**Hand-over note: stack loader for a builder of can lines**

The customer fits out small tinplate can works and wants twelve overhead gantry loaders a year, each with a gripper. Today a man carries stacks of can body blanks from the slitter's collector to the welder's magazine.

- **Stacks:** usually 5 to 10 kg, 30 kg at most, up to 70 mm thick. Blanks are 140 to 500 mm long, measured across the line, and 60 to 300 mm high, measured along it.
- **Rate:** four stacks a minute with the stations 2.5 m apart. Some lines need 3.6 m.
- **Handling:** each stack is turned half round on the way.
- **Tables:** 600 to 900 mm above the floor, slotted, with 30 mm free under the stack. They may slope down, away from each other, by up to 7°. Guards between them are 1,150 mm high.
- **Formats:** the magazine centres every blank length on one line. The collector's side guide is reset to suit. Formats change about twice a week, and an operator may spend ten minutes on it.
- **Room:** 6 m along the line and 3.6 m under the roof. The fork-lift takes 1,000 kg.
- **Supply:** three-phase 400 V, fused at 16 A, and air at 6 bar.
- **Hall:** up to 40 °C, with oil mist and sharp tin slivers.
- **Failures:** if power or air fails, a raised stack stays up and stays held. A runaway into the end of a powered travel or lift must not damage the machine.
- **Cost:** the aim is 45,000 euros works cost. The customer's fitters have a saw, a drill, a lathe and a mill, and want to make spares themselves.

## Design

## What fifteen seconds must hold

Four stacks a minute leave 15 s. I plan 2 m/s and 5 m/s² along the line, and 1 m/s and 4 m/s² up and down.

- Travel, 2 × (2.5/2 + 2/5): 3.3 s
- Four lifts from a 600 mm table, 4 × (0.73 + 0.25): 3.9 s
- Loaded half turn: 2.6 s
- Fingers in and out, 2 × 1.2: 2.4 s
- Clamps and lock: 1.2 s

That is 13.4 s. The empty half turn falls within the return travel.

The hard load case is 30 kg of the largest blank. Held by one corner, its centre lies 320 mm along and 260 mm across from the turning axis.

## Choosing the layout

| Choice | Taken | Rejected, and why |
|---|---|---|
| Machine | Two columns, one beam, a carriage with a vertical ram | Arm robot: for stations 3.6 m apart it must carry about 50 kg at some 2 m of reach, and such an arm takes most of the cost aim |
| Beam | Closed square tube, 203 × 7.9 mm | 200 mm I-beam: torsion constant about 7 cm⁴ against 5,900, so 625 N·m of overhung load twists it by degrees |
| Lift drive | Toothed belt clamped to the ram, motor on the carriage | 20 × 20 ball screw: 1 m/s is 3,000 rpm, while 1.2 m of it whirls near 1,800. A 32 mm screw would do, but adds about 7 kg |
| Grip | Fingers under two edges, clamps above | Vacuum lifts only the top sheet |
| Format settings | Two hand spindles | Two more servo axes, for a change made twice a week |

The carriage weighs about 117 kg with ram, lines and stack. It bends the 3.4 m span by FL³/48EI = 0.12 mm. On the 1.07 m overhang the figure is Fa²(L+a)/3EI = 0.25 mm, and a little more because a narrower tube carries the last 640 mm.

## Force at each axis

The motor's rotor counts too: 6 × 10⁻⁴ kg m² behind a ratio of 10 acts like 59 kg on the lift. The masses are estimates.

| Axis | Needs | Has |
|---|---|---|
| Travel | 132 kg × 5 m/s² = 660 N, briefly | 600 N rated, 1,800 N peak; gearbox sees 75 of 82 N·m |
| Lift | 81 kg × 9.81 + 141 kg × 4 = 1,360 N | 1,400 N rated; 2,200 N peak, held there by the gearbox's 70 N·m |
| Turn | About 7 kg m² × 1.9 rad/s² = 13 N·m | Air swivel, 22 N·m |
| Turn bearing | 2 × 121 N·m / 66 mm = 3.7 kN from the stack at rest | 22.3 kN static |
| Clamps | 30 kg × 5 m/s² = 150 N | 2 × 1,178 N on two faces at 0.15 friction, taken low, = 700 N |
| Rear finger | 294 N × 0.2 friction, taken high, = 60 N | 145 N from a small servo and screw |

While the carriage accelerates, the stack swings the swivel with 30 × 5 × 0.26 = 39 N·m, more than its 22. So a sprung 8 mm pin locks the hub at each end of the turn, and air draws it out.

## Holding one corner of every format

Two jaws meet the stack's corner. A side jaw runs on an air cylinder, and a rear jaw on a servo slide that also sets blank height. It draws back 118 mm each cycle to free its 110 mm finger.

With blank length, the stack's middle moves by half the change: (500 − 140)/2 = 180 mm. One spindle moves the rear jaw to follow it. The other shifts the whole wrist, so that the middle stays on the magazine's line. Each has 190 mm.

The fingers are 10 mm thick to fit the table slots. At the front screws, with full clamp force and all the weight at the tip while the lift brakes at 4 m/s², stress is (1,178 × 44 + 30 × 13.8 × 120)/406 mm³ = 250 MPa. S235 would yield, so they are hardened 42CrMo4.

A stop pin beside the side jaw holds the stack back while the rear finger leaves.

The bracket under the ram is an open channel, and the stack twists it with 294 N × 0.32 m = 94 N·m. Folded from 3.4 mm steel sheet, it would twist about twenty times as much as with the 12 mm flanges and 16 mm web that I mill from a block.

## Running into the ends

I assume full speed, 30 kg, and the motor still pushing. For the travel's 2 m/s its drive must be capped at 2,500 rpm, since the motor's 3,000 would give 2.4 m/s.

- **Travel:** 265 J of motion and 88 J of thrust fall on two hydraulic absorbers, 177 J each. They are rated 310 J.
- **Lift, downward:** 70 + 19 + 53 = 142 J on one absorber, rated 155 J.

Solid stops follow 1 mm before the absorbers' strokes run out.

## Twelve a year, with little tooling

| Pieces | Material | Process and what it asks |
|---|---|---|
| Columns, beam | S235 tube | Sawn, drilled, welded; joint plates are tapped and reamed after welding |
| Travel profile, ram | 6063-T6 extrusion | Special sections, each from its own extrusion die; sawn, drilled; on the profile the rails are jigs for their own holes |
| Head, end blocks, gripper | 6061-T6 | Milled; pocket corners take a cutter's radius |
| Shafts, swivel hub | C45 | Turned; shafts ground, keyways milled, hub broached |
| Fingers | 42CrMo4 | Milled, hardened |
| Cabinets, chain supports | Steel sheet | Laser-cut; most are folded |

Castings would need a pattern for each piece, which twelve machines can't repay, and the customer's fitters couldn't replace them. Aluminium keeps the moving axes light, and the tube frame keeps the whole within the fork-lift's limit.

The main bought parts are motors, gearboxes, couplings, rails, belts, absorbers, cylinders, swivel, energy chains and controls. Both main motors are the same type apart from the turned plugs.

## Lines, slivers and heat

Cables run from cabinets on the drive column through the column into the beam. One energy chain lies along the beam, a second arches over to the ram, and a conduit hangs in a loop to the gripper. Cover strips and the belt close most of the travel profile's face. A gap of 15 mm stays open on each side of the belt, so the runner blocks have wipers. A 300 W cooler sits on the cabinet roof.

## Building and servicing it

1. Weld and paint the frame; stand it, dowel it and bolt it.
2. Build the travel module on a bench, clamp it to the beam's pads and set it straight with foil.
3. Add the carriage and lift head, then the ram. Clamp and tension the lift belt.
4. Hang the wrist and gripper.
5. Hang the cabinets, lay the lines, and test the stop circuit and brakes.

Both belts are open lengths, so a new one can be drawn in behind the old. For the travel belt the ram must be propped, and the lift drive with its brake and the carriage plate must come off first, as the plate covers the clamp screws and the drive covers some of the plate's. Two screws at the far end block tension the travel belt, and one in the ram's cap tensions the lift belt.

## Check against the brief

| Target | Verdict |
|---|---|
| 30 kg, 70 mm thick | Met by calculation; the jaws open 82 mm |
| Blanks 140–500 × 60–300 mm | Gripping range met: 190 mm of spindle for 180, and 198 mm of rear slide for 70 + 118; set-down below 200 mm is open |
| Four a minute | 13.4 s calculated; to be tested |
| Stations 3.6 m apart | Met: 4,240 mm, of which 4,090 with a turned stack at the cabinet end |
| Half turn; 7° slope | Met: 180° and 8° |
| Tables 600–900 mm | Met: fingers reach 434 to 1,334 mm |
| 30 mm under the stack | Met: the fingers take 10 mm and the stop pin 4 mm; the slots must also let the 60 mm wide jaws in, and their width is still to be asked of the customer |
| Guards 1,150 mm high | Met: 1,279 mm under a sloping stack |
| Magazine line; ten-minute change | 190 mm for 180; time to be tested |
| 6 m × 3.6 m | Met with the cabinet doors shut: 5,265 mm, or 5,400 with a stack at the far end, and 3,276 mm. A door at right angles needs about 6,050 mm: narrower doors, or more room from the customer |
| 1,000 kg | About 880 kg, estimated; to be weighed |
| 400 V, 16 A; 6 bar | Met: about 5 kW of 11 kVA; air parts are sized at 6 bar |
| 40 °C, mist, slivers | To be tested |
| Power or air failure | Brake holds 9 N·m × 10/31.8 mm = 2,830 N against 790; check valves hold the clamps. To be tested |
| Runaway without damage | Missed with the heaviest stack; lighter ones to be tested once the gearboxes are cleared |
| 45,000 euros | Not costed; hand spindles, stock tube and little tooling serve it |
| Own spares | Met for sawn, turned and milled pieces; extruding, welding, hardening, grinding, broaching, anodising and sheet work go out |

**Weak spots.** A travel crash slows the stack at about 41 m/s² on average, and harder at the peak. At 0.57 m from the lift rail, 30 kg then gives 700 N·m, and the gripper adds to it; the rail's two blocks allow about 540. They may dent and must be inspected, with the dowels and the lock pin. The stack may also slip, since 30 × 41 = 1,230 N is more than the 700 N that the clamps hold. A crash could throw it, so before release the travel absorbers must get a longer stroke than their 50 mm, enough to keep the stack in its clamps and the blocks within their load. The clamps' 700 N allow 23.3 m/s², which takes at least 2²/(2 × 23.3) = 0.086 m, and more because the force has a peak and the stack also twists in its clamps. A thicker absorber doesn't fit the end blocks, where only 2 mm of metal parts its hole from the pulley's window. So the absorber's size, its peak force and its seat have still to be worked out, and the model has the 50 mm stroke. Below 200 mm of blank height the stack no longer touches the stop pin, so the magazine must hold it as the finger leaves. If the customer says that it can't, the pin needs a bracket that is set with the blank height. The controller bars turns beside the columns and the cabinets; nothing else keeps a turning stack off them. Before release, position switches on the travel must also block the swivel's valve there; the model has none yet. The lift absorber has only 8 % in hand, and that on estimated masses, so the ram with its gripper must be weighed before release. In a crash the rotors also load the gearboxes: 70 + 59 × 20.8 × 0.0318 = 109 N·m on the lift's 70, and 75 + 10 × 41 × 0.0382 = 91 N·m on the travel's 82. Their emergency-stop ratings must be shown to cover this, or larger ones fitted.

design.py (build123d, millimetres) builds the pieces and their assembly, and ends with product, the parts list, where each made piece names the folder of its shop programs. Its other words: bodies: what moves as one, the first standing still; joins: how the copies of a body hold; joints: a tree, each at 0 in the pose drawn; stops: copies that meet at the end of a range; couples: gears, screws, belts and cables; cables: drawn only; order: each copy with the way it comes from, and how far; show: about six seconds of the product at work; stands: false if it is held, hung or bolted down; mounted: what a wall, door or bench holds; slings: cloth or cord fast to two bodies; carries: the load of its use; yearly: how many are made in a year; spec: the ratings, loads, sizes and flows of such a product; turn: leaves its place by turning; drives: what moves each axis; tools: tool points with their payload; unit: two parts of one bought reducer or screw. Part 1 of 6:

FILE: design.py
import math
from functools import cache
from typing import NamedTuple

from build123d import *


# ---------------------------------------------------------------- frame
TUBE, TUBE_WALL, TUBE_CORNER = 203.2, 7.94, 16  # the stock tube nearest to 200 x 8
SPAN = 3400
BEAM_Z, BEAM_LENGTH = 1920, 4000
EXTENSION_W, EXTENSION_WALL, EXTENSION_L = 101.6, 6.35, 640  # a narrower tube carries the module beyond the beam
AXIS_Z, BEAM_TOP = BEAM_Z + TUBE / 2, BEAM_Z + TUBE
PLATE = 19.05
FOOT_W, FOOT_BACK, FOOT_FRONT = 240, -200, 240
ANCHOR_D, ANCHOR_INSET = 22, 36  # for M20 floor anchors
GUSSET, GUSSET_TOE = 105, 12
HEAD_PLATE_W, HEAD_PLATE_L, HEAD_PLATE_BORE = 224, 320, 112
COLUMN_LENGTH = BEAM_Z - 3 * PLATE
CABLE_HOLE = 50
COLUMN_CABLE_Z, BEAM_CABLE_X, CHAIN_FEED_X = (1560, 1640), (-28, 28), (-1990, -1920)
PAD_W, PAD_H, PAD_T = 80, 250, 9.53
PAD_FIRST, PAD_PITCH, PAD_COUNT = -174, 306, 15
PAD_X = [x for k in range(PAD_COUNT) if abs((x := PAD_FIRST - k * PAD_PITCH) + SPAN) > (HEAD_PLATE_W + PAD_W) / 2]
BEARER_H, BEARER_T, BEARER_L = 76.2, 12.7, 740
AIR_UNIT_Z, AIR_HOSE_Z, AIR_HOLE = 330, 480, 20
GUARD_Z, GUARD_PITCH = 1000, 650  # threads for the guard fence

# ---------------------------------------------------------------- toothed belts, AT10
PITCH, BELT_BACK, BELT_LAND = 10, 1.1, 0.9
TOOTH_H, TOOTH_TIP, TOOTH_ROOT, TOOTH_PLAY = 2.5, 5, 7.2, 0.1
TRAVEL_TEETH, TRAVEL_BELT_W, LIFT_TEETH, LIFT_BELT_W = 24, 75, 20, 32
TRAVEL_R, LIFT_R = TRAVEL_TEETH * PITCH / math.tau, LIFT_TEETH * PITCH / math.tau
TRAVEL_RATIO, LIFT_RATIO = 5, 10

# ---------------------------------------------------------------- shock absorbers of travel and lift
BUFFER_D, BUFFER_PITCH, BUFFER_THREAD_L = 33, 1.5, 50  # hydraulic, M33 x 1.5, and the length tapped for it
BUFFER_NOSE, BUFFER_TAIL, BUFFER_FLATS = 3, 13.2, (24.4, 9.9)  # the body's plain ends, and its spanner flats: width and length
BUFFER_ROD, BUFFER_BUTTON, BUFFER_GAP = 9.5, (25, 12, 3.6), 3  # the button's diameter, height and chamfer, and the gap under it when it is pushed home
BUFFER_SPARE = 1  # a fixed stop ends the stroke so much early


class Buffer(NamedTuple):
    """A size of shock absorber."""
    body: float
    stroke: float
    joules: float
    grams: float

    @property
    def reach(self):
        """From the body's front to the button's face."""
        return self.stroke + BUFFER_GAP + BUFFER_BUTTON[1]

    @property
    def overrun(self):
        """From first touch to the fixed stop."""
        return self.stroke - BUFFER_SPARE


TRAVEL_BUFFER, LIFT_BUFFER = Buffer(108, 50, 310, 598), Buffer(83, 25, 155, 454)

# ---------------------------------------------------------------- travel module
MODULE_Y = TUBE / 2 + PAD_T
MODULE_L, MODULE_H, MODULE_D = 4700, 200, 96
MODULE_BASE, MODULE_WALL = 26, 11.5
RETURN_WAY = (5, 18, 84)  # the belt's way back: from, to and width
WEAR_RIB, WEAR_FOOT, WEAR_PLAY, WEAR_L = 9, (12.6, 4), 0.4, MODULE_L - 30  # the belt's edge runs back on this strip, which has room to grow
LEDGE, LEDGE_GROOVE, LEDGE_DEPTH = 6, 8, 5
CLAMP_W, CLAMP_H, CLAMP_SCREW_Z = 24, 13.5, 112
CLAMP_HEEL, CLAMP_RELIEF = 4, 1.5  # it bears on heel and toe, so that foil under the profile can set this straight
COVER_W, COVER_T, COVER_PITCH, COVER_EDGE = 47.625, 4, 510, 6
COVER_HOLE, COVER_WASHER = 6.5, (4.3, 12, 1.6)  # the holes take up the pitch error of so long a row
RAIL_PITCH, TRAVEL_RAIL_Z, TRAVEL_RAIL_L = 60, 63, 4695  # each rail is one length
TRAVEL_SHOULDER, LIFT_SHOULDER = (6, 4), (4, 3.5)  # the rails are screwed down against these: width and height
END_BLOCK, WINDOW_W, WINDOW_H, WINDOW_DEPTH = 100, 88, 90, 95
PULLEY_Y = MODULE_Y + END_BLOCK / 2
TRAVEL_PULLEY_W, PULLEY_HUB, PULLEY_FLANGE = 80, 5, (82, 1.5)
TABLE_L, TABLE_W, TABLE_WING, TABLE_T = 362, 175, 29, 39  # its ends are the fixed stops, against the end blocks
NECK_L, NECK_W, NECK_CORNER, TABLE_BLOCK_X = 210, 102, 35, 128  # the neck's corners clear the runner blocks' screws
BELT_PLATE_L, BELT_PLATE_W, BELT_PLATE_T, BELT_PLATE_X = 80, 98, 14, 50
RETURN_AXLE_L, TENSION_SCREW_Z, TRAVEL_TAKE_UP = 128, 55, 3  # the axle can go so much further out, and 10 in to slacken the belt
BUFFER_BOSS_H, BUFFER_BOSS_W, BUFFER_BOSS_R, BUFFER_SPACING = 35, 100, 10, 46  # a boss on each end block holds two shock absorbers
CARRIAGE_X = -2310

# ---------------------------------------------------------------- drive trains of travel and lift
BEARING_D, BEARING_OD, BEARING_W, BEARING_RING = 25, 47, 12, 32  # 6005-2RS C3
CIRCLIP_D, CIRCLIP_T, CIRCLIP_GROOVE = 49.5, 1.75, 1.85  # DIN 472
SEAT_FIT, LEAD_IN = 0.01, 0.5
IDLER_FIT, RETURN_PULLEY_FIT = 0.02, 0.025  # outer rings that turn under load stay tight in warm aluminium
SHAFT_COLLAR, STUB_D, STUB_L = 30, 22, 22
COUPLING_D, COUPLING_L, COUPLING_RISE, COUPLING_SCREW = 55, 50, 4, (-20, 9)
FLANGE_W, FLANGE_T, FLANGE_H, FLANGE_NOTCH, FLANGE_BORE, FLANGE_SPIGOT = 100, 12, 61, 18, 42, 12
FLANGE_SCREW_PITCH = 80
GEARBOX_D, GEARBOX_L, GEARBOX_CIRCLE, GEARBOX_SPIGOT, GEARBOX_PILOT, GEARBOX_SHAFT = 90, 76, 80, 68, 60, 31
ANGLE_CUBE, ANGLE_AXIS, ANGLE_TOP = 80, 60, 80
ADAPTER_W, ADAPTER_H = 105, 31
MOTOR_W, MOTOR_L, MOTOR_SPIGOT, MOTOR_CIRCLE, MOTOR_SHAFT_D, MOTOR_SHAFT_L = 98, 200, 95, 115, 19, 38
PLUG_X, PLUG_Z, PLUG_OUT, PLUG_L, PLUG_SWING = 17, 172, 19, 68, (30, 0)
PULLEY_KEY, SLEEVE_KEY = (8, 7, 4), (6, 6, 3.5)  # DIN 6885: width, height and depth in the shaft
TRAVEL_KEY_L, LIFT_KEY_L, SLEEVE_KEY_L = 70, 36, 18


class Guide(NamedTuple):
    """A size of ball rail with its runner block."""
    width: float
    height: float
    screw: int
    sink: float
    top: float
    block_w: float
    block_l: float
    steel_l: float
    along: float
    across: float
    thread: int
    deep: float


RAIL_25 = Guide(23, 22, 6, 9, 40, 48, 104.6, 78.6, 50, 35, 6, 8)
RAIL_20 = Guide(20, 17.5, 5, 8.5, 30, 44, 77.5, 50.5, 36, 32, 5, 6)
RAIL_20_FLANGED = RAIL_20._replace(block_w=63, along=40, across=53, thread=6, deep=10)
RAIL_20_LONG = RAIL_20._replace(block_l=92.2, steel_l=65.2, along=50)

# ---------------------------------------------------------------- carriage and lift
TABLE_Y = MODULE_Y + MODULE_BASE + RAIL_25.top
CARRIAGE_Y = TABLE_Y + TABLE_T
CARRIAGE_W, CARRIAGE_T, CARRIAGE_BOTTOM, CARRIAGE_TOP = 230, 16, -115, 180
LIFT_Z = 2043
HEAD_W, HEAD_D, HEAD_H = 86, 122, 256
HEAD_FRONT = CARRIAGE_Y + CARRIAGE_T + HEAD_D
HEAD_POCKET_W, HEAD_POCKET_H, HEAD_POCKET_DEPTH, HEAD_GROOVE = 38, 236, 95, 8
HEAD_RELIEF = (3.5, 15)  # lets the belt's clamps run in behind the head's ends: depth and length
LIFT_PULLEY_BACK, LIFT_BELT_BACK, LIFT_PULLEY_W, LIFT_BLOCK_Z = 61, 5, 32.5, 73
IDLER_D, IDLER_W, AXLE_D, AXLE_L = 80, 34, 12, 60  # the least that an AT10 belt with fine cords may be bent backward
IDLER_BEARING = (12, 28, 8, 17.1)  # 6001-2RS C3
IDLER_BACK, IDLER_Z = LIFT_BELT_BACK + BELT_BACK + IDLER_D / 2, LIFT_R + BELT_BACK + IDLER_D / 2
RAM_W, RAM_BOX, RAM_LIP, RAM_LIP_T, RAM_L = 80, 58, 27, 7, 1300
RAM_Y, RAM_Z = HEAD_FRONT + RAIL_20.top, 1845
RAM_VOID, RAM_VOID_Y, RAM_SLOT_Y, RAM_SLOT_X = (38, 26), 31, 33, 11
CONDUIT_D, CLIP_Y, CLIP_Z, CLIP_REACH = 25, 14, (330, 650, 970), 20
HEAD_CAP, DRIFT_D, HEAD_THREAD_Z = (58, 3), 36, (38, 116)
ANCHOR_W, ANCHOR_L, TENSIONER_L, ANCHOR_BAND, ANCHOR_STEP, KEEPER_T = 64, 130, 100, 33, 3, 41
KEEPER_FACE, KEEPER_NOTCH_R = 6, 10  # a keeper's face is the fixed stop, and lies so far behind its clamp's inner end
BELT_SQUEEZE = 0.15
ANCHOR_T, KEEPER_LIP = RAIL_20.top + LIFT_BELT_BACK - BELT_LAND, ANCHOR_STEP + BELT_LAND + BELT_BACK - BELT_SQUEEZE
ANCHOR_SEAT, TENSIONER_SEAT, TENSIONER_TONGUE, ANCHOR_RELIEF = 42, 62, 22, (30, 4)  # so much of each lies on the ram; the rest stands out past its end
LIFT_TAKE_UP, TENSIONER_GAP, TENSION_SCREW_Y = 3, 4, -12  # each way
ANCHOR_Z = (ANCHOR_SEAT, RAM_L - TENSIONER_GAP - TENSIONER_SEAT)  # their inner ends
LIFT_RAIL_Z, LIFT_RAIL_L = sum(ANCHOR_Z) / 2, ANCHOR_Z[1] - ANCHOR_Z[0] - 2 * (LIFT_TAKE_UP + 2)
LIFT_RANGE = [LIFT_Z - RAM_Z - z + end * (HEAD_H / 2 + LIFT_BUFFER.overrun - KEEPER_FACE) for z, end in zip(ANCHOR_Z[::-1], (1, -1))]

# ---------------------------------------------------------------- energy chains and their sheet metal
THIN, MEDIUM, STOUT, THICK = 1.52, 1.9, 3.42, 4.76  # sheet gauges
BEND_R = {THIN: 1.6, MEDIUM: 2.5, STOUT: 4, THICK: 5.5}
CHAIN_H, CHAIN_LINK, CHAIN_END, CHAIN_WALL = 32, 46, 60, 6
TRAVEL_CHAIN_W, TRAVEL_CHAIN_R, TRAVEL_CHAIN_Y, TRAVEL_BEND_X = 80, 110, 55, -3370
TRAVEL_FIXED_X, TRAVEL_MOVING_X = -2040, CARRIAGE_X + 125
CHAIN_TOP = BEAM_TOP + 2 * TRAVEL_CHAIN_R + CHAIN_H
LIFT_CHAIN_W, LIFT_CHAIN_X, LIFT_BEND_Z, LIFT_FIXED_Z, LIFT_MOVING_Z = 70, 83, 3160, 2590, 3040
LIFT_CHAIN_R = (RAM_Y + RAM_BOX - CARRIAGE_Y - STOUT - CHAIN_H) / 2
SHELF_X, SHELF_Y, SHELF_L, SHELF_FOOT, SHELF_TOP = -308, -4, 810, 40, 120  # two lengths, to suit the brake
SHELF_H, SHELF_HOLE_D, SHELF_HOLE_Z = 2 * TRAVEL_CHAIN_R - 8, 12, 92  # the chain's moving end passes 8 above it
RAMP_L, RAMP_ANGLE, RAMP_Y = 50, 25, 8  # takes up the chain's sagging run
UPRIGHT_W, UPRIGHT_Z, UPRIGHT_LIP, UPRIGHT_ARM_X, UPRIGHT_WINDOW = 260, 2135, 30, 55, (-110, 35, 75, 205)
MAST_Z, MAST_TOP, MAST_W, MAST_FLANGE, MAST_WINDOW, MAST_WINDOW_Z = 2285, 2650, 86, 32, (50, 60), 2460
HANGER_Z, HANGER_H, HANGER_SLOPE = 2940, 160, 70
TOWER_TOP, TOWER_BASE_Z, TOWER_D, TOWER_POLE, TOWER_FOOT = 2650, 2391, 58, 18, 90

# ---------------------------------------------------------------- wrist
TURN_Y = 495
BRACKET_W, BRACKET_H, BRACKET_Y, BRACKET_L = 100, 75, 335, 485
BRACKET_WEB, BRACKET_FLANGE, BRACKET_NOTCH_R, CARRIER_PLAY = 16, 12, 10, 0.1
BRACKET_INSIDE, BRACKET_NOTCH_L = BRACKET_W - 2 * BRACKET_FLANGE, RAM_Y - BRACKET_Y + 1.5
BRACKET_SLOT_Z, BRACKET_WINDOW_Z, BRACKET_WINDOW, BRACKET_WINDOW_PITCH = -59, -33, (110, 14), 140
OFFSET_RANGE, OFFSET_SPINDLE_Z, END_PLATE_Y = 190, 1800, 800
CARRIER_L, CARRIER_H, CARRIER_Z, CARRIER_BOLT_Y = 110, 56, 1769, 40
SWIVEL_L, SWIVEL_W, SWIVEL_H, SWIVEL_COVER = 130, 100, 62, 10
SWIVEL_PILOT, SWIVEL_SHAFT_D, SWIVEL_SHAFT_L, SWIVEL_BUFFER_D = 73, 20, 36, 20
RING_BORE, RING_OD, RING_W, RING_PITCH, ROLLER, INNER_CIRCLE, OUTER_CIRCLE = 35, 95, 15, 66, 6, 45, 83  # crossed roller bearing with mounting holes
BEARING_PLATE_T, RING_REGISTER = 12, 2
SWIVEL_HUB_D, SWIVEL_HUB_T, SWIVEL_HUB_STEP, SWIVEL_HUB_H, SWIVEL_SPIGOT = 100, 13, (58, 1), 34, 34
RING_Z = CARRIER_Z - SWIVEL_H - BEARING_PLATE_T + RING_REGISTER - RING_W
NECK_Z, NECK_FLANGE, POST_W, POST_T, POST_BOTTOM = RING_Z - SWIVEL_HUB_STEP[1] - SWIVEL_HUB_T, (82, 72, 14), 50, 36, 1540
INDEX_PIN_D, INDEX_STROKE, INDEX_THREAD, INDEX_BODY = 8, 10, (16, 1.5), (22, 50)  # a pin locks the swivel at each end of its turn
INDEX_X, INDEX_BLOCK = -56, (22, 60, 34)
INDEX_HOLE_D = 8.5  # takes up the error in height between the pin and the hub
TILT_Z, TILT_ARM, TILT_RANGE, TILT_PIN_D, TILT_PIN_HEAD, TILT_PIN_IN = 1620, 60, 8, 20, (50, 8), 8
HUB_W, HUB_TOP, HUB_FOOT = 60, 26, 45

# ---------------------------------------------------------------- gripper, measured from the swivel's axis
STACK_Z = 1324
REAR_X, REAR_Y, SIDE_X, SIDE_Y = -170, 228, -270, 10
LENGTH_RANGE = (-110, 80)
JAW_W, JAW_BACK, JAW_REACH, JAW_OPENING, JAW_TOP, JAW_EAR, JAW_EAR_GAP, CLAMP_X = 60, 20, 66, 86, 102, 135, 6, 34
JAW_HEEL, JAW_HEEL_H = 50, 22
FINGER_T, FINGER_W, FINGER_TIP, FINGER_TAPER, REAR_FINGER_L, SIDE_FINGER_L = 10, 44, 3, 20, 110, 48
CLAMP_PAD_D, CLAMP_PAD_T, FACING_T, FACING_BORE = 40, 10, 2, 24  # open, the pad lies in the jaw's roof; shut, it is 2 above the finger
BAR_W, BAR_H, BAR_Z, REAR_BAR_L, SIDE_BAR_L = 40, 25, 35, 290, 140
REAR_BLOCK_X, SIDE_BLOCK_Y = 18, -110
SADDLE_Z, SADDLE_T, SADDLE_X, SADDLE_Y = STACK_Z + BAR_Z + BAR_H + RAIL_20.top, 16, (-28, 64), (-28, 74)
ARM_Z, ARM_W, ARM_H, ARM_Y = SADDLE_Z + SADDLE_T + RAIL_20.top, 50, 25, (-85, 310)
CROSS_RAIL_Y, CROSS_RAIL_L = 165, 270
SIDE_ARM_H, SIDE_ARM_END, SIDE_ARM_Y, SIDE_ARM_ROOT, SIDE_ARM_WALL = 60, 54, (-150, -72), 10, 12
SIDE_ARM_WINDOW = [(-48, -24), (-48, -76), (-222, -130), (-222, -90)]
PUSH_Z = 127  # the side cylinder's axis above the finger
SPINDLE_D, LEAD, JOURNAL_D = 12, 3, 8  # Tr12 x 3
NUT_D, NUT_L, NUT_FLANGE, BUSH_D, BUSH_L = 18, 20, (24, 4), 12, 16
BRONZE_FIT = 0.04  # of nuts and bushes in their H7 holes: twice the tolerance
HOLDER_W, HOLDER_H, HOLDER_AXIS = 36, 56, 42.5
LENGTH_SPINDLE_X, LENGTH_HOLDER_Y, SUPPORT_L, CLAMP_BOSS, THUMB_SCREW_L = 46, -16, 37, 12, 16
HEIGHT_SCREW_Y, SERVO_W, SERVO_L, SERVO_PILOT, SERVO_BRACKET_T = -48, 40, 70, 22, 16
SADDLE_AT = REAR_Y + HEIGHT_SCREW_Y
HEIGHT_RANGE = (REAR_BLOCK_X + RAIL_20_LONG.block_l / 2 - REAR_X - JAW_BACK - REAR_BAR_L, REAR_BLOCK_X - RAIL_20_LONG.block_l / 2 - REAR_X - JAW_BACK)  # from end to end of the bar
REAR_DRAW = REAR_FINGER_L + 8  # draws the rear finger clear of the stop pin's line
WHEEL_D, WHEEL_HUB, WHEEL_L, WHEEL_RIM = 40, 20, 22, 11
PIN_Y, PIN_D, PIN_L, PIN_THREAD_L, PIN_BRACKET_Z, PIN_BRACKET_T = 34, 9.525, 154, 11, 1515, 15
PIN_X = REAR_X + PIN_D / 2  # in line with the shut rear jaw: it squares the stack, and holds it back while the finger is drawn out
GUIDE_D, GUIDE_L, GUIDE_FLANGE, ROD_WAY, GUIDE_BUSH = 22, 100, (48, 6), 13, (15.875, 12.7)
SENSOR_Z, SENSOR_PITCH, SENSOR_OUT = 6, 1, 12  # low enough for the thinnest stack
BUS_BOX_L, BUS_BOX_W, BUS_BOX_H, BUS_BOX_VALVE_H, BUS_BOX_FITTING_H = 90, 54, 30, 44, 50


class AirCylinder(NamedTuple):
    """A compact cylinder to ISO 21287."""
    bore: float
    stroke: float
    width: float
    base: float
    pitch: float
    thread: int
    rod: float
    shoulder: float
    rod_thread: int
    rod_deep: float
    port: float
    port_at: float

    @property
    def length(self):
        return self.base + self.stroke


CYLINDER_50 = AirCylinder(50, 80, 65.5, 45, 46.5, 6, 16, 8, 10, 16, 9.73, 8.2)
CYLINDER_25 = AirCylinder(25, 50, 39.5, 39, 26, 5, 10, 6, 6, 12, 5, 6)
LONG_CYLINDER_25 = CYLINDER_25._replace(stroke=60)  # draws the side finger 12 clear of the stack
STUD_D, STUD_L = 8, 20  # the side cylinder's rod ends in a stud

# ---------------------------------------------------------------- cabinets
CABINET_W, CABINET_D, CABINET_LIP = 800, 320, 25
CABINET_X, CABINET_Y = TUBE / 2 + BEARER_T, CABINET_W / 2 - TUBE / 2
LOWER_Z, LOWER_H, UPPER_H = 100, 780, 945
UPPER_Z = LOWER_Z + LOWER_H
ROOF_Z = UPPER_Z + UPPER_H
MOUNT_Y, MOUNT_INSET, PANEL_GAP, PANEL_T, PANEL_W, PANEL_INSET = 320, 90, 15, 2.66, 700, 45
MOUNT_STUD_L, MOUNT_STUD_IN = 40, 11  # a cabinet hangs on four studs and has its own nuts, which space the panel off the wall
DOOR_D, DOOR_GAP, DOOR_INSET, DOOR_SWING = 18, 2, 3, 120
GUTTER, SEAL_W, SEAL_T = 12, 14, 10  # the rim round each opening presses 3.5 into the foam
LOCK_Y, LOCK_SPREAD, LOCK_D, LOCK_FLATS, HINGE_INSET = -320, 480, 22, 20, 110
SWITCH_X, SWITCH_Z, SWITCH_PLATE, SWITCH_SCREW_PITCH, BUTTON_D = 245, 630, 64, 48, 22  # 22 mm panel devices to IEC 60947-5-1
GLAND_D, GLAND_CABLE, GLAND_AT = 25, 12, [(60, 300), (60, 240), (60, 180)]  # M25
PASSAGE, ROOF_VENT, ROOF_VENT_Y = (100, 200), (180, 130), (-190, 70)
HOOD_X, HOOD_Y, HOOD_W, HOOD_L, HOOD_H, HOOD_FOOT = 164, -55, 312, 550, 307, 30
VENT_W, VENT_H, VENT_PITCH, VENT_COUNT, VENT_Z = 30, 232, 48, 6, 176
DISPLAY, DISPLAY_AT = (50, 28), (192, 264)
COOLER = (296, 480, 292)
DIN_W, DIN_H, DIN_L = 35, 7.5, 520  # TS 35 to IEC 60715
BOARD_L, BOARD_W, BOARD_T, BOARD_INSET, STANDOFF_H, TERMINAL_X = 110, 80, 1.6, 5, 10, 28
EARTH_AT, LOCK_WASHER_T, LUG_T, LUG_L = (-300, -230), 0.7, 0.8, 22
STUD_HEIGHT, WALL_STUD_X, DOOR_STUD_Y, WELD_STUD_L, STUD_FLANGE = 150, 260, 300, 12, (14, 1.5)
BOARD_AT, UPPER_DIN_Z, LOWER_DIN_Z = (200, 190), -150, (150, -150)
# Units screwed to the panels: width, height, depth and places.
SERVO_DRIVE = (65, 290, 210, [(-140, 190), (-55, 190)])
FORMAT_DRIVE = (45, 160, 130, [(40, 190)])
MAINS_FILTER = (60, 220, 90, [(305, 20)])
# Units on the DIN rails: width, height, depth, rail and places along it.
DIN_UNITS = {
    "Industrial PC": (150, 100, 92, 0, [-170]),
    "Bus terminals": (144, 100, 68, 0, [-10]),
    "Safety relay": (45, 100, 115, 0, [120]),
    "Circuit breaker": (54, 85, 70, 1, [-210]),
    "Contactor": (45, 85, 95, 1, [-120, -65]),
    "Power supply": (85, 125, 125, 1, [80]),
    "Mains inlet": (60, 60, 50, 2, [-220]),
    "Terminal row": (160, 55, 45, 2, [-70]),
    "Earth terminals": (75, 55, 45, 2, [60]),
}

# ---------------------------------------------------------------- threads and holes
THREAD_PITCH = {3: 0.5, 4: 0.7, 5: 0.8, 6: 1, 8: 1.25, 10: 1.5, 12: 1.75, 16: 2}
CLEARANCE = {3: 3.4, 4: 4.5, 5: 5.5, 6: 6.6, 8: 9, 10: 11, 16: 17.5}
COUNTERBORE = {4: 8, 5: 9.5, 6: 11, 8: 14}
CAP_HEAD = {3: (5.5, 2.5), 4: (7, 3), 5: (8.5, 4), 6: (10, 5), 8: (13, 6), 10: (16, 8), 16: (24, 14)}  # head and key
SIDES = {"+X": (1, 0, 0), "-X": (-1, 0, 0), "+Y": (0, 1, 0), "-Y": (0, -1, 0), "+Z": (0, 0, 1), "-Z": (0, 0, -1)}
UP, DOWN = (Align.CENTER, Align.CENTER, Align.MIN), (Align.CENTER, Align.CENTER, Align.MAX)


class Holes(NamedTuple):
    """A line of a hole chart. They start in the face that looks to side and lies at level; points are (y, z), (x, z) or (x, y)."""
    kind: str  # drilled, tapped, reamed, bored, countersunk, grooved or toothed
    side: str
    level: float
    points: list
    d: float
    depth: float
    through: bool = False
    sink_d: float = 0
    sink: float = 0
    pitch: float = 0
    spare: float = 1  # a blind hole is drilled so much deeper than it is reamed

    @property
    def pilot(self):
        """Diameter and depth of the drilling under a thread or a reamed hole."""
        if self.kind == "tapped":
            return round(self.d - self.pitch + 0.01, 1), self.depth + 3 * self.pitch * (not self.through)
        return self.d - (0.3 if self.d <= 13 else 0.5), self.depth + self.spare * (not self.through)

    def at(self, down=0, frame=Location()):
        """The holes' mouths, or places so far down in them, with z pointing out."""
        return seats(self.side, self.level - down * sum(SIDES[self.side]), self.points, frame)

    def seats(self, frame=Location(), above=0):
        """Where the heads of their screws bear."""
        return self.at(self.sink - above, frame)

    def exits(self, frame=Location()):
        """Their far ends, with z pointing out there."""
        return [at * Rot(180, 0, 0) for at in self.at(self.depth, frame)]


def seats(side, level, points, frame=Location()):
    spot = {"X": lambda a, b: (level, a, b), "Y": lambda a, b: (a, level, b), "Z": lambda a, b: (a, b, level)}[side[1]]
    return [frame * Plane(spot(*p), x_dir=(0, 1, 0) if side[1] == "X" else (1, 0, 0), z_dir=SIDES[side]).location for p in points]


def tapped(side, level, points, m, depth, through=False, pitch=0):
    return Holes("tapped", side, level, points, m, depth, through, pitch=pitch or THREAD_PITCH[m])


def clearance(side, level, points, m, depth, sink=0):
    return Holes("drilled", side, level, points, CLEARANCE[m], depth, True, COUNTERBORE[m] if sink else 0, sink)


def countersunk(side, level, points, m, depth):
    return Holes("countersunk", side, level, points, CLEARANCE[m], depth, True, 2.24 * m + 0.1)


def drilled(side, level, points, d, depth, through=True):
    return Holes("drilled", side, level, points, d, depth, through)


def reamed(side, level, points, d, depth, through=False, spare=1):
    return Holes("reamed", side, level, points, d, depth, through, spare=spare)


def bored(side, level, points, d, depth, through=False):
    return Holes("bored", side, level, points, d, depth, through)


def toothed(side, level, points, width):
    """Gaps for a belt's teeth."""
    return Holes("toothed", side, level, points, width, TOOTH_H + TOOTH_PLAY)


def buffer_holes(axis, face, length, points):
    """Shock absorbers are screwed in from behind by a slotted tube key, with thread lock, and their buttons are gauged from the face."""
    return {"buffers": tapped("-" + axis, face, points, BUFFER_D, BUFFER_THREAD_L, True, BUFFER_PITCH), "buffer ways": drilled("+" + axis, face + length, points, BUFFER_D + 1, length - BUFFER_THREAD_L, False)}


def grid(a, b, centre=(0, 0)):
    """The corners of a rectangle a by b; two points if one side is 0."""
    return sorted({(centre[0] + i * a / 2, centre[1] + j * b / 2) for i in (-1, 1) for j in (-1, 1)})


def row(pitch, count, centre=0):
    return [centre + (k - (count - 1) / 2) * pitch for k in range(count)]


def bolt_circle(d, start=0, count=4):
    return [(d / 2 * math.cos(math.radians(a)), d / 2 * math.sin(math.radians(a))) for a in range(start, 360, 360 // count)]


def rail_holes(length, centre=0):
    return row(RAIL_PITCH, int((length - 16) // RAIL_PITCH) + 1, centre)


def hole_room(h):
    """The room that one hole takes, below z = 0."""
    if h.kind == "toothed":
        with BuildPart() as room:
            with BuildSketch(Plane.YZ):
                Polygon(*tooth_gap(TOOTH_PLAY), align=None)
            extrude(amount=h.d / 2, both=True)
        return room.part
    mouth = [(h.d, 0)]
    if h.sink:
        mouth = [(h.sink_d, 0), (h.sink_d, -h.sink), (h.d, -h.sink)]
    elif h.kind == "countersunk":
        mouth = [(h.sink_d, 0), (h.d, (h.d - h.sink_d) / 2)]
    elif h.kind in ("reamed", "bored"):
        mouth = [(h.d + 2 * LEAD_IN, 0), (h.d, -LEAD_IN)]
    floor = [(0, -h.depth)]
    if h.kind in ("tapped", "reamed") and not h.through:
        floor = [(h.pilot[0], -h.depth), (h.pilot[0], -h.pilot[1]), (0, -h.pilot[1])]
    with BuildPart() as room:
        revolve(turned([(0, 0), *mouth, (h.d, -h.depth), *floor]), Axis.Z)
    return room.part


def drill(chart):
    """Cuts a hole chart into the part that is being built."""
    if chart:
        add([at * room for h in chart.values() for room in [hole_room(h)] for at in h.at()], mode=Mode.SUBTRACT)


def thread(m, start, end, male=False, pitch=None):
    return {"male": male, "d": m, "pitch": pitch or THREAD_PITCH[m], "from": list(start), "to": list(end)}


def threads(chart):
    """The tapped holes of a bought unit."""
    return [thread(h.d, a.position, b.position, pitch=h.pitch) for h in chart.values() if h.kind == "tapped" for a, b in zip(h.at(), h.at(h.depth))]


def block(x, y, z, mode=Mode.ADD):
    """A box between two limits on each axis; a single number is a size about the middle."""
    spans = [sorted(s) if isinstance(s, tuple) else (-abs(s) / 2, abs(s) / 2) for s in (x, y, z)]
    with Locations(tuple((a + b) / 2 for a, b in spans)):
        Box(*(b - a for a, b in spans), mode=mode)


def disc(d, z0, z1, mode=Mode.ADD):
    with Locations((0, 0, min(z0, z1))):
        Cylinder(d / 2, abs(z1 - z0), align=UP, mode=mode)


def turned(outline):
    """The half section of a turned piece, from (diameter, z) corners."""
    with BuildSketch(Plane.XZ) as section:
        with BuildLine():
            Polyline(*[(d / 2, z) for d, z in outline], close=True)
        make_face()
    return section.sketch


def folded(plane, middle, t):
    """The section of a folded sheet whose middle runs through these corners."""
    with BuildSketch(plane) as section:
        with BuildLine():
            FilletPolyline(*middle, radius=BEND_R[t] + t / 2)
        trace(line_width=t)
    return section.sketch


def keyway(key, shaft_d, z, length):
    """Mills a shaft's keyway on its +x side."""
    with BuildSketch(Plane.YZ.offset(shaft_d / 2 - key[2])) as slot:
        with Locations((0, z)):
            SlotOverall(length, key[0], rotation=90)
    extrude(slot.sketch, amount=key[1], mode=Mode.SUBTRACT)


def hub_keyway(key, shaft_d):
    """How far a hub's keyway reaches from the axis."""
    return shaft_d / 2 + key[1] - key[2] + 0.3


# ================================================================ frame
JOINT_SCREWS = [(x, y) for x in row(76, 3) for y in row(270, 2)]
JOINT_DOWELS = [(-38, -135), (38, 135)]
FOOT_HOLES = {"anchors": drilled("+Z", PLATE, grid(FOOT_W - 2 * ANCHOR_INSET, FOOT_FRONT - FOOT_BACK - 2 * ANCHOR_INSET, (0, (FOOT_FRONT + FOOT_BACK) / 2)), ANCHOR_D, PLATE)}
HEAD_PLATE_HOLES = {"screws": clearance("+Z", PLATE, JOINT_SCREWS, 16, PLATE), "dowels": reamed("+Z", PLATE, JOINT_DOWELS, 12, PLATE, True)}
BEAM_PAD_HOLES = {
    "screws": tapped("-Z", 0, JOINT_SCREWS, 16, PLATE, True),
    "dowel": reamed("-Z", 0, JOINT_DOWELS[:1], 12, PLATE, True),
    "second dowel": drilled("-Z", 0, JOINT_DOWELS[1:], 12.5, PLATE),  # it only squares the column, and takes up the pitch error
}
AIR_UNIT_SCREWS = grid(110, 0)
COLUMN_HOLES = {
    "cables": drilled("+X", TUBE / 2, [(0, z - PLATE) for z in COLUMN_CABLE_Z], CABLE_HOLE, TUBE_WALL),
    "air hose": drilled("+Y", TUBE / 2, [(0, AIR_HOSE_Z - PLATE)], AIR_HOLE, TUBE_WALL),
    "air unit": tapped("+Y", TUBE / 2, [(x, AIR_UNIT_Z - PLATE) for x, _ in AIR_UNIT_SCREWS], 6, TUBE_WALL, True),
}
GUARD_HOLES = {"guard": tapped("+Y", TUBE / 2, [(0, z - PLATE) for z in row(GUARD_PITCH, 3, GUARD_Z)], 8, TUBE_WALL, True)}
SHELF_AT = [SHELF_X - SHELF_L / 2, SHELF_X - 1.5 * SHELF_L]
SHELF_SCREWS = [(x, -24) for x in row(360, 3)]
TOWER_SCREWS = bolt_circle(70, 45)
CHAIN_SCREW_X, CHAIN_SCREW_PITCH = 22, 36  # from the chain's end, and across it
BEAM_HOLES = {
    "column cables": drilled("-Z", -TUBE / 2, [(x, 0) for x in BEAM_CABLE_X], CABLE_HOLE, TUBE_WALL),
    "chain cables": drilled("+Z", TUBE / 2, [(x, TRAVEL_CHAIN_Y) for x in CHAIN_FEED_X], CABLE_HOLE, TUBE_WALL),
    "tower cable": drilled("+Z", TUBE / 2, [(0, 0)], 12, TUBE_WALL),
    "tower": tapped("+Z", TUBE / 2, TOWER_SCREWS, 5, TUBE_WALL, True),
    "shelves": tapped("+Z", TUBE / 2, [(at + x, y) for at in SHELF_AT for x, y in SHELF_SCREWS], 6, TUBE_WALL, True),
    "chain": tapped("+Z", TUBE / 2, grid(0, CHAIN_SCREW_PITCH, (TRAVEL_FIXED_X - CHAIN_SCREW_X, TRAVEL_CHAIN_Y)), 6, TUBE_WALL, True),
}
CLAMP_SCREW_PITCH = 40
PAD_HOLES = {"clamps": tapped("+Y", PAD_T, grid(CLAMP_SCREW_PITCH, 2 * CLAMP_SCREW_Z), 8, PAD_T, True)}
BEARER_HOLES = {"cabinet": tapped("+X", BEARER_T, grid(2 * MOUNT_Y, 0), 10, BEARER_T, True)}


def tube_section(plane):
    with BuildSketch(plane) as section:
        RectangleRounded(TUBE, TUBE, TUBE_CORNER)
        RectangleRounded(TUBE - 2 * TUBE_WALL, TUBE - 2 * TUBE_WALL, TUBE_CORNER - TUBE_WALL, mode=Mode.SUBTRACT)
    return section.sketch


@cache
def make_foot_plate():
    with BuildPart() as plate:
        with BuildSketch(), Locations((0, (FOOT_FRONT + FOOT_BACK) / 2)):
            RectangleRounded(FOOT_W, FOOT_FRONT - FOOT_BACK, 10)
        extrude(amount=PLATE)
        drill(FOOT_HOLES)
    return plate.part


@cache
def make_gusset():
    with BuildPart() as gusset:
        with BuildSketch(Plane.YZ):
            Polygon((GUSSET_TOE, 0), (GUSSET, 0), (GUSSET, GUSSET_TOE), (GUSSET_TOE, GUSSET), (0, GUSSET), (0, GUSSET_TOE), align=None)
        extrude(amount=PLATE / 2, both=True)
    return gusset.part


def column(holes):
    with BuildPart() as tube:
        extrude(tube_section(Plane.XY), amount=COLUMN_LENGTH)
        drill(holes)
    return tube.part


def make_drive_column():
    return column(COLUMN_HOLES)


def make_end_column():
    return column(GUARD_HOLES)


def joint_plate(holes):
    with BuildPart() as plate:
        with BuildSketch():
            RectangleRounded(HEAD_PLATE_W, HEAD_PLATE_L, 12)
            Circle(HEAD_PLATE_BORE / 2, mode=Mode.SUBTRACT)
        extrude(amount=PLATE)
        drill(holes)
    return plate.part


@cache
def make_head_plate():
    return joint_plate(HEAD_PLATE_HOLES)


@cache
def make_beam_pad():
    return joint_plate(BEAM_PAD_HOLES)


def make_beam():
    with BuildPart() as beam:
        extrude(tube_section(Plane.YZ.offset(TUBE / 2)), amount=-BEAM_LENGTH)
        drill(BEAM_HOLES)
    return beam.part


def make_beam_cap():
    with BuildPart() as cap:
        with BuildSketch(Plane.YZ):
            RectangleRounded(TUBE, TUBE, TUBE_CORNER)
        extrude(amount=-PAD_T)
    return cap.part


def make_beam_extension():
    with BuildPart() as tube:
        with BuildSketch(Plane.YZ):
            RectangleRounded(EXTENSION_W, TUBE, TUBE_CORNER)
            RectangleRounded(EXTENSION_W - 2 * EXTENSION_WALL, TUBE - 2 * EXTENSION_WALL, TUBE_CORNER - EXTENSION_WALL, mode=Mode.SUBTRACT)
        extrude(amount=-EXTENSION_L)
    return tube.part


@cache
def make_module_pad():
    with BuildPart() as pad:
        with BuildSketch(Plane.XZ):
            RectangleRounded(PAD_W, PAD_H, 5)
        extrude(amount=-PAD_T)
        drill(PAD_HOLES)
    return pad.part


@cache
def make_cabinet_bearer():
    with BuildPart() as bearer:
        with BuildSketch(Plane.YZ):
            Rectangle(BEARER_L, BEARER_H)
        extrude(amount=BEARER_T)
        drill(BEARER_HOLES)
    return bearer.part


# ================================================================ travel module
PORTS = grid(60, 188)  # the screws of an end block, about its pulley
COVER_X = row(COVER_PITCH, 10)
COVER_SCREW_Z = MODULE_H / 2 - COVER_EDGE
WEAR_Y, WEAR_Z = sum(RETURN_WAY[:2]) / 2, -RETURN_WAY[2] / 2 - 3 - WEAR_FOOT[1] - WEAR_PLAY
WEAR_FIXING = (WEAR_L / 2 - 40, WEAR_Z + WEAR_FOOT[1])  # a set screw holds the strip at one end
PROFILE_HOLES = {
    "rails": tapped("+Y", MODULE_BASE, [(x, z) for z in row(2 * TRAVEL_RAIL_Z, 2) for x in rail_holes(TRAVEL_RAIL_L)], 6, 14),
    "covers": tapped("+Y", MODULE_D, [(x, z) for z in row(2 * COVER_SCREW_Z, 2) for x in COVER_X], 4, 10),
    "wear strip": tapped("+Y", MODULE_BASE, [WEAR_FIXING], 4, MODULE_BASE - WEAR_Y - (WEAR_RIB + WEAR_PLAY) / 2, True),
    "drive end": tapped("+X", MODULE_L / 2, [(END_BLOCK / 2 + y, z) for y, z in PORTS], 6, 22),
    "far end": tapped("-X", -MODULE_L / 2, [(END_BLOCK / 2 + y, z) for y, z in PORTS], 6, 22),
}
COVER_HOLES = {"screws": drilled("+Y", COVER_T, [(x, COVER_W / 2 - COVER_EDGE) for x in COVER_X], COVER_HOLE, COVER_T)}
CLAMP_HOLES = {"screws": clearance("+Y", CLAMP_H, grid(CLAMP_SCREW_PITCH, 0), 8, CLAMP_H)}
LOWER_BEARING_Z = -TRAVEL_PULLEY_W / 2 - PULLEY_HUB - BEARING_W
BUFFER_Y, BUFFER_OUT = CARRIAGE_Y + CARRIAGE_T / 2 - PULLEY_Y, TRAVEL_BUFFER.overrun + (TABLE_L - CARRIAGE_W) / 2  # the buttons meet the carriage plate's edge
BLOCK_FIXING = {"screws": clearance("+X", END_BLOCK / 2, PORTS, 6, END_BLOCK / 2), "screws, inner half": clearance("-X", -END_BLOCK / 2, PORTS, 6, END_BLOCK / 2)}
END_BLOCK_HOLES = {
    "upper bearing": bored("+Z", MODULE_H / 2, [(0, 0)], BEARING_OD, (MODULE_H - WINDOW_H) / 2, True),
    "lower bearing": bored("-Z", -MODULE_H / 2, [(0, 0)], BEARING_OD, (MODULE_H - WINDOW_H) / 2, True),
    "circlip": Holes("grooved", "-Z", LOWER_BEARING_Z - CIRCLIP_GROOVE, [(0, 0)], CIRCLIP_D, CIRCLIP_GROOVE),
    "flange": tapped("+Z", MODULE_H / 2, grid(FLANGE_SCREW_PITCH, FLANGE_SCREW_PITCH), 6, 15),
    **BLOCK_FIXING,
    **buffer_holes("X", -END_BLOCK / 2, END_BLOCK, grid(0, BUFFER_SPACING, (BUFFER_Y, 0))),
}
AXLE_SLOT_DEPTH, TENSION_SCREWS = END_BLOCK / 2 + BEARING_D / 2 + TRAVEL_TAKE_UP, grid(0, 2 * TENSION_SCREW_Z)
TENSION_BLOCK_HOLES = {
    **BLOCK_FIXING,
    "tension": clearance("+X", END_BLOCK / 2, TENSION_SCREWS, 8, END_BLOCK - AXLE_SLOT_DEPTH, 9),
    **buffer_holes("X", -END_BLOCK / 2, END_BLOCK, grid(0, BUFFER_SPACING, (-BUFFER_Y, 0))),
}
RETURN_AXLE_D = BEARING_D - SEAT_FIT
RETURN_AXLE_OUTLINE = [(0, -RETURN_AXLE_L / 2), (RETURN_AXLE_D - 2 * LEAD_IN, -RETURN_AXLE_L / 2), (RETURN_AXLE_D, LEAD_IN - RETURN_AXLE_L / 2),
                       (RETURN_AXLE_D, RETURN_AXLE_L / 2 - LEAD_IN), (RETURN_AXLE_D - 2 * LEAD_IN, RETURN_AXLE_L / 2), (0, RETURN_AXLE_L / 2)]
RETURN_AXLE_HOLES = {"tension": tapped("+X", BEARING_D / 2, TENSION_SCREWS, 8, BEARING_D, True)}
BELT_ROOF = PULLEY_Y + TRAVEL_R + BELT_BACK - TABLE_Y
BELT_PLATE_SCREWS = grid(40, 88)
CARRIAGE_SCREWS = grid(124, 56) + grid(184, 56)
CARRIAGE_DOWELS = grid(154, 0)
TABLE_HOLES = {
    "blocks": clearance("+Y", TABLE_WING, [p for at in grid(2 * TABLE_BLOCK_X, 2 * TRAVEL_RAIL_Z) for p in grid(RAIL_25.along, RAIL_25.across, at)], 6, TABLE_WING, 6),
    "belt plate": clearance("+Y", TABLE_T, [(at + x, z) for at in row(2 * BELT_PLATE_X, 2) for x, z in BELT_PLATE_SCREWS], 6, TABLE_T - BELT_ROOF, 6.5),
    "carriage": tapped("+Y", TABLE_T, CARRIAGE_SCREWS, 8, TABLE_T - BELT_ROOF, True),
    "dowels": reamed("+Y", TABLE_T, CARRIAGE_DOWELS, 8, 10),
}
BELT_PLATE_HOLES = {"screws": tapped("+Y", 0, BELT_PLATE_SCREWS, 6, BELT_PLATE_T, True)}


def make_travel_profile():
    with BuildPart() as profile:
        with BuildSketch(Plane.YZ) as section:
            with Locations((MODULE_D / 2, 0)):
                RectangleRounded(MODULE_D, MODULE_H, 1)
            with Locations((MODULE_BASE + MODULE_D / 2, 0)):
                RectangleRounded(MODULE_D, MODULE_H - 2 * MODULE_WALL, 2, mode=Mode.SUBTRACT)
            with Locations(((RETURN_WAY[0] + RETURN_WAY[1]) / 2, 0)):
                RectangleRounded(RETURN_WAY[1] - RETURN_WAY[0], RETURN_WAY[2], 2, mode=Mode.SUBTRACT)
            with Locations(*grid(0, MODULE_H, (LEDGE + LEDGE_GROOVE / 2, 0)), *grid(0, MODULE_H, (END_BLOCK / 2, 0))):  # grooves for clamps and switches
                Rectangle(LEDGE_GROOVE, 2 * LEDGE_DEPTH, mode=Mode.SUBTRACT)
            with Locations(*grid(0, 2 * TRAVEL_RAIL_Z, (MODULE_BASE, -RAIL_25.width / 2))):  # a shoulder under each rail
                Rectangle(*TRAVEL_SHOULDER[::-1], align=(Align.MIN, Align.MAX))
            add(wear_section(WEAR_PLAY), mode=Mode.SUBTRACT)
        extrude(amount=MODULE_L / 2, both=True)
        drill(PROFILE_HOLES)
    return profile.part


def wear_section(play=0):
    with BuildSketch() as tee, Locations((WEAR_Y, WEAR_Z)):
        Rectangle(WEAR_FOOT[0] + play, WEAR_FOOT[1] + play, align=(Align.CENTER, Align.MIN))
        Rectangle(WEAR_RIB + play, -TRAVEL_BELT_W / 2 - 0.5 - WEAR_Z, align=(Align.CENTER, Align.MIN))
    return tee.sketch


def make_wear_strip():
    with BuildPart() as strip:
        with BuildSketch(Plane.YZ):
            add(wear_section())
        extrude(amount=WEAR_L / 2, both=True)
        drill({"set screw": drilled("+Y", MODULE_BASE, [WEAR_FIXING], 4.2, MODULE_BASE)})
    return strip.part


@cache
def make_cover_strip():
    with BuildPart() as strip:
        with BuildSketch(Plane.YZ), Locations((COVER_T / 2, 0)):
            Rectangle(COVER_T, COVER_W)
        extrude(amount=MODULE_L / 2 - 0.5, both=True)
        drill(COVER_HOLES)
    return strip.part


@cache
def make_module_clamp():
    side = CLAMP_SCREW_Z - MODULE_H / 2 - 0.2
    toe, heel = 0.5 - side - LEDGE_DEPTH, CLAMP_W / 2 - CLAMP_HEEL
    with BuildPart() as clamp:
        with BuildSketch(Plane.YZ):
            Polygon((CLAMP_RELIEF, -side), (LEDGE, -side), (LEDGE, toe), (CLAMP_H, toe), (CLAMP_H, CLAMP_W / 2), (0, CLAMP_W / 2), (0, heel), (CLAMP_RELIEF, heel), align=None)
        extrude(amount=PAD_W / 2, both=True)
        drill(CLAMP_HOLES)
    return clamp.part

def pulley_housing(side):
    """The shock absorbers' boss stands on this side of y, toward the carriage."""
    with BuildSketch(Plane.YZ) as outline:
        RectangleRounded(END_BLOCK, MODULE_H, 2)
        with Locations((side * END_BLOCK / 2, 0)):
            Rectangle(2 * BUFFER_BOSS_H, BUFFER_BOSS_W)
        fillet(outline.vertices().filter_by_position(Axis.Y, -BUFFER_BOSS_W / 2, BUFFER_BOSS_W / 2), BUFFER_BOSS_R)
    extrude(outline.sketch, amount=END_BLOCK / 2, both=True)
    with BuildSketch(Plane.YZ.offset(-END_BLOCK / 2)) as window:  # room for pulley and belt
        RectangleRounded(WINDOW_W, WINDOW_H, 10)
    extrude(window.sketch, amount=WINDOW_DEPTH, mode=Mode.SUBTRACT)


def make_end_block():
    with BuildPart() as housing:
        pulley_housing(1)
        drill(END_BLOCK_HOLES)
    return housing.part


def make_tension_block():
    with BuildPart() as housing:
        pulley_housing(-1)
        with BuildSketch(Plane.YZ.offset(-END_BLOCK / 2)):  # two screws draw the axle along this slot, against the belt's pull
            RectangleRounded(BEARING_D + 0.05, RETURN_AXLE_L + 20, 10)
        extrude(amount=AXLE_SLOT_DEPTH, mode=Mode.SUBTRACT)
        drill(TENSION_BLOCK_HOLES)
    return housing.part


def make_return_axle():
    with BuildPart() as axle:
        revolve(turned(RETURN_AXLE_OUTLINE), Axis.Z)
        drill(RETURN_AXLE_HOLES)
    return axle.part


def make_table():
    with BuildPart() as table:
        with BuildSketch(Plane.XZ):
            RectangleRounded(TABLE_L, TABLE_W, 3)
        extrude(amount=-TABLE_WING)
        with BuildSketch(Plane.XZ):
            RectangleRounded(NECK_L, NECK_W, NECK_CORNER)
        extrude(amount=-TABLE_T)
        with BuildSketch(Plane.XZ):  # the belt's way, and room for its clamp plates
            Rectangle(TABLE_L, TRAVEL_BELT_W + 2)
            RectangleRounded(2 * BELT_PLATE_X + BELT_PLATE_L + 14, BELT_PLATE_W + 2, 8)
        extrude(amount=-BELT_ROOF, mode=Mode.SUBTRACT)
        drill(TABLE_HOLES)
    return table.part


def tooth_gap(play):
    """The outline of a gap for one belt tooth, sunk toward -y from the land."""
    return [(-TOOTH_ROOT / 2 - play, 1), (-TOOTH_ROOT / 2 - play, 0), (-TOOTH_TIP / 2 - play, -TOOTH_H - play), (TOOTH_TIP / 2 + play, -TOOTH_H - play), (TOOTH_ROOT / 2 + play, 0), (TOOTH_ROOT / 2 + play, 1)]


@cache
def make_belt_plate():
    with BuildPart() as plate:
        with BuildSketch():
            with Locations((0, -BELT_PLATE_T / 2)):
                Rectangle(BELT_PLATE_L, BELT_PLATE_T)
        extrude(amount=BELT_PLATE_W / 2, both=True)
        land = BELT_BACK + BELT_LAND
        with BuildSketch():
            with Locations((0, -land / 2)):
                Rectangle(BELT_PLATE_L, land)
            with Locations((0, -land)), GridLocations(PITCH, 1, BELT_PLATE_L // PITCH + 1, 1):
                Polygon(*tooth_gap(TOOTH_PLAY), align=None)
        extrude(amount=TRAVEL_BELT_W / 2 + 0.5, both=True, mode=Mode.SUBTRACT)
        drill(BELT_PLATE_HOLES)
    return plate.part


def belt_teeth(line, teeth, side):
    """The corners of these teeth of a belt. line(s) gives the pitch line's point and its normal; side is 1 if the teeth point along the normal, -1 if against it."""
    flank = [(-TOOTH_ROOT / 2, 0), (-TOOTH_TIP / 2, TOOTH_H), (TOOTH_TIP / 2, TOOTH_H), (TOOTH_ROOT / 2, 0)]
    corners = []
    for k in teeth:
        for u, h in flank:
            point, normal = line(k * PITCH + u)
            corners.append(point + normal * side * (BELT_LAND + h))
    return corners


def make_travel_belt():
    """An open belt whose ends lie in the two clamp plates, drawn as one loop"""
    run, half = MODULE_L + END_BLOCK, TRAVEL_TEETH * PITCH / 2

    def line(s):
        lap, s = divmod(s, run + half)
        turn = max(s - run, 0) / TRAVEL_R
        out = Vector(-math.sin(turn), math.cos(turn))
        sign = 1 if lap % 2 == 0 else -1
        return (Vector(run / 2 - min(s, run), 0) + out * TRAVEL_R) * sign, out * sign

    def engaged(at):  # the teeth are drawn round the pulleys and under the table only
        return abs(at.X) > MODULE_L / 2 - END_BLOCK or at.Y > 0 and abs(at.X - MODULE_L / 2 - CARRIAGE_X) < TABLE_L / 2

    with BuildPart() as belt:
        with BuildSketch(mode=Mode.PRIVATE) as back:
            SlotCenterToCenter(run, 2 * (TRAVEL_R + BELT_BACK))
        teeth = Wire.make_polygon(belt_teeth(line, [k for k in range(round(2 * (run + half) / PITCH)) if engaged(line(k * PITCH)[0])], -1))
        extrude(Face(back.face().outer_wire(), [teeth]), amount=TRAVEL_BELT_W, dir=(0, 0, 1), clean=False)
    return belt.part


def toothed_rim(teeth, width):
    land = teeth * PITCH / math.tau - BELT_LAND
    with BuildSketch() as rim:
        Circle(land)
        with PolarLocations(land, teeth), Locations(Rot(0, 0, -90)):
            Polygon(*tooth_gap(0.15), align=None, mode=Mode.SUBTRACT)
    extrude(rim.sketch, amount=width / 2, both=True)


def pulley_flanges():
    for end in (-1, 1):
        disc(PULLEY_FLANGE[0], end * TRAVEL_PULLEY_W / 2, end * (TRAVEL_PULLEY_W / 2 - PULLEY_FLANGE[1]))


def keyed_pulley(teeth, width, flanged=False):
    """It is shrunk onto its shaft."""
    with BuildPart() as wheel:
        toothed_rim(teeth, width)
        if flanged:
            pulley_flanges()
        disc(BEARING_RING - 1, -width / 2 - PULLEY_HUB, 0)
        with BuildSketch():
            Circle((BEARING_D - SEAT_FIT) / 2)
            Rectangle(hub_keyway(PULLEY_KEY, BEARING_D), PULLEY_KEY[0], align=(Align.MIN, Align.CENTER))
        extrude(amount=width, both=True, mode=Mode.SUBTRACT)
    return wheel.part


def make_travel_pulley():
    return keyed_pulley(TRAVEL_TEETH, TRAVEL_PULLEY_W, True)


def make_lift_pulley():
    return keyed_pulley(LIFT_TEETH, LIFT_PULLEY_W)


def make_return_pulley():
    with BuildPart() as wheel:
        toothed_rim(TRAVEL_TEETH, TRAVEL_PULLEY_W)
        pulley_flanges()
        disc(FLANGE_BORE, -TRAVEL_PULLEY_W / 2, TRAVEL_PULLEY_W / 2, Mode.SUBTRACT)
        for end in (-1, 1):
            disc(BEARING_OD - RETURN_PULLEY_FIT, end * TRAVEL_PULLEY_W / 2, end * (TRAVEL_PULLEY_W / 2 - BEARING_W), Mode.SUBTRACT)
    return wheel.part


# ================================================================ drive trains
class PulleyShaft(NamedTuple):
    """About its pulley's middle; face is where the housing's flange seats."""
    pulley_w: float
    face: float
    key_l: float


def shaft_outline(shaft):
    pulley_w, face, seat, c = shaft.pulley_w, shaft.face, BEARING_D + SEAT_FIT, LEAD_IN
    foot, collar = -pulley_w / 2 - PULLEY_HUB - BEARING_W, face - FLANGE_SPIGOT - BEARING_W - 0.2
    step, end = face + COUPLING_RISE, face + COUPLING_RISE + STUB_L
    top = [(seat, step - c), (seat - 2 * c, step), (STUB_D, step), (STUB_D, end - c), (STUB_D - 2 * c, end), (0, end)]
    return [(0, foot), (seat - 2 * c, foot), (seat, foot + c), (seat, pulley_w / 2), (SHAFT_COLLAR, pulley_w / 2), (SHAFT_COLLAR, collar), (seat, collar), *top]
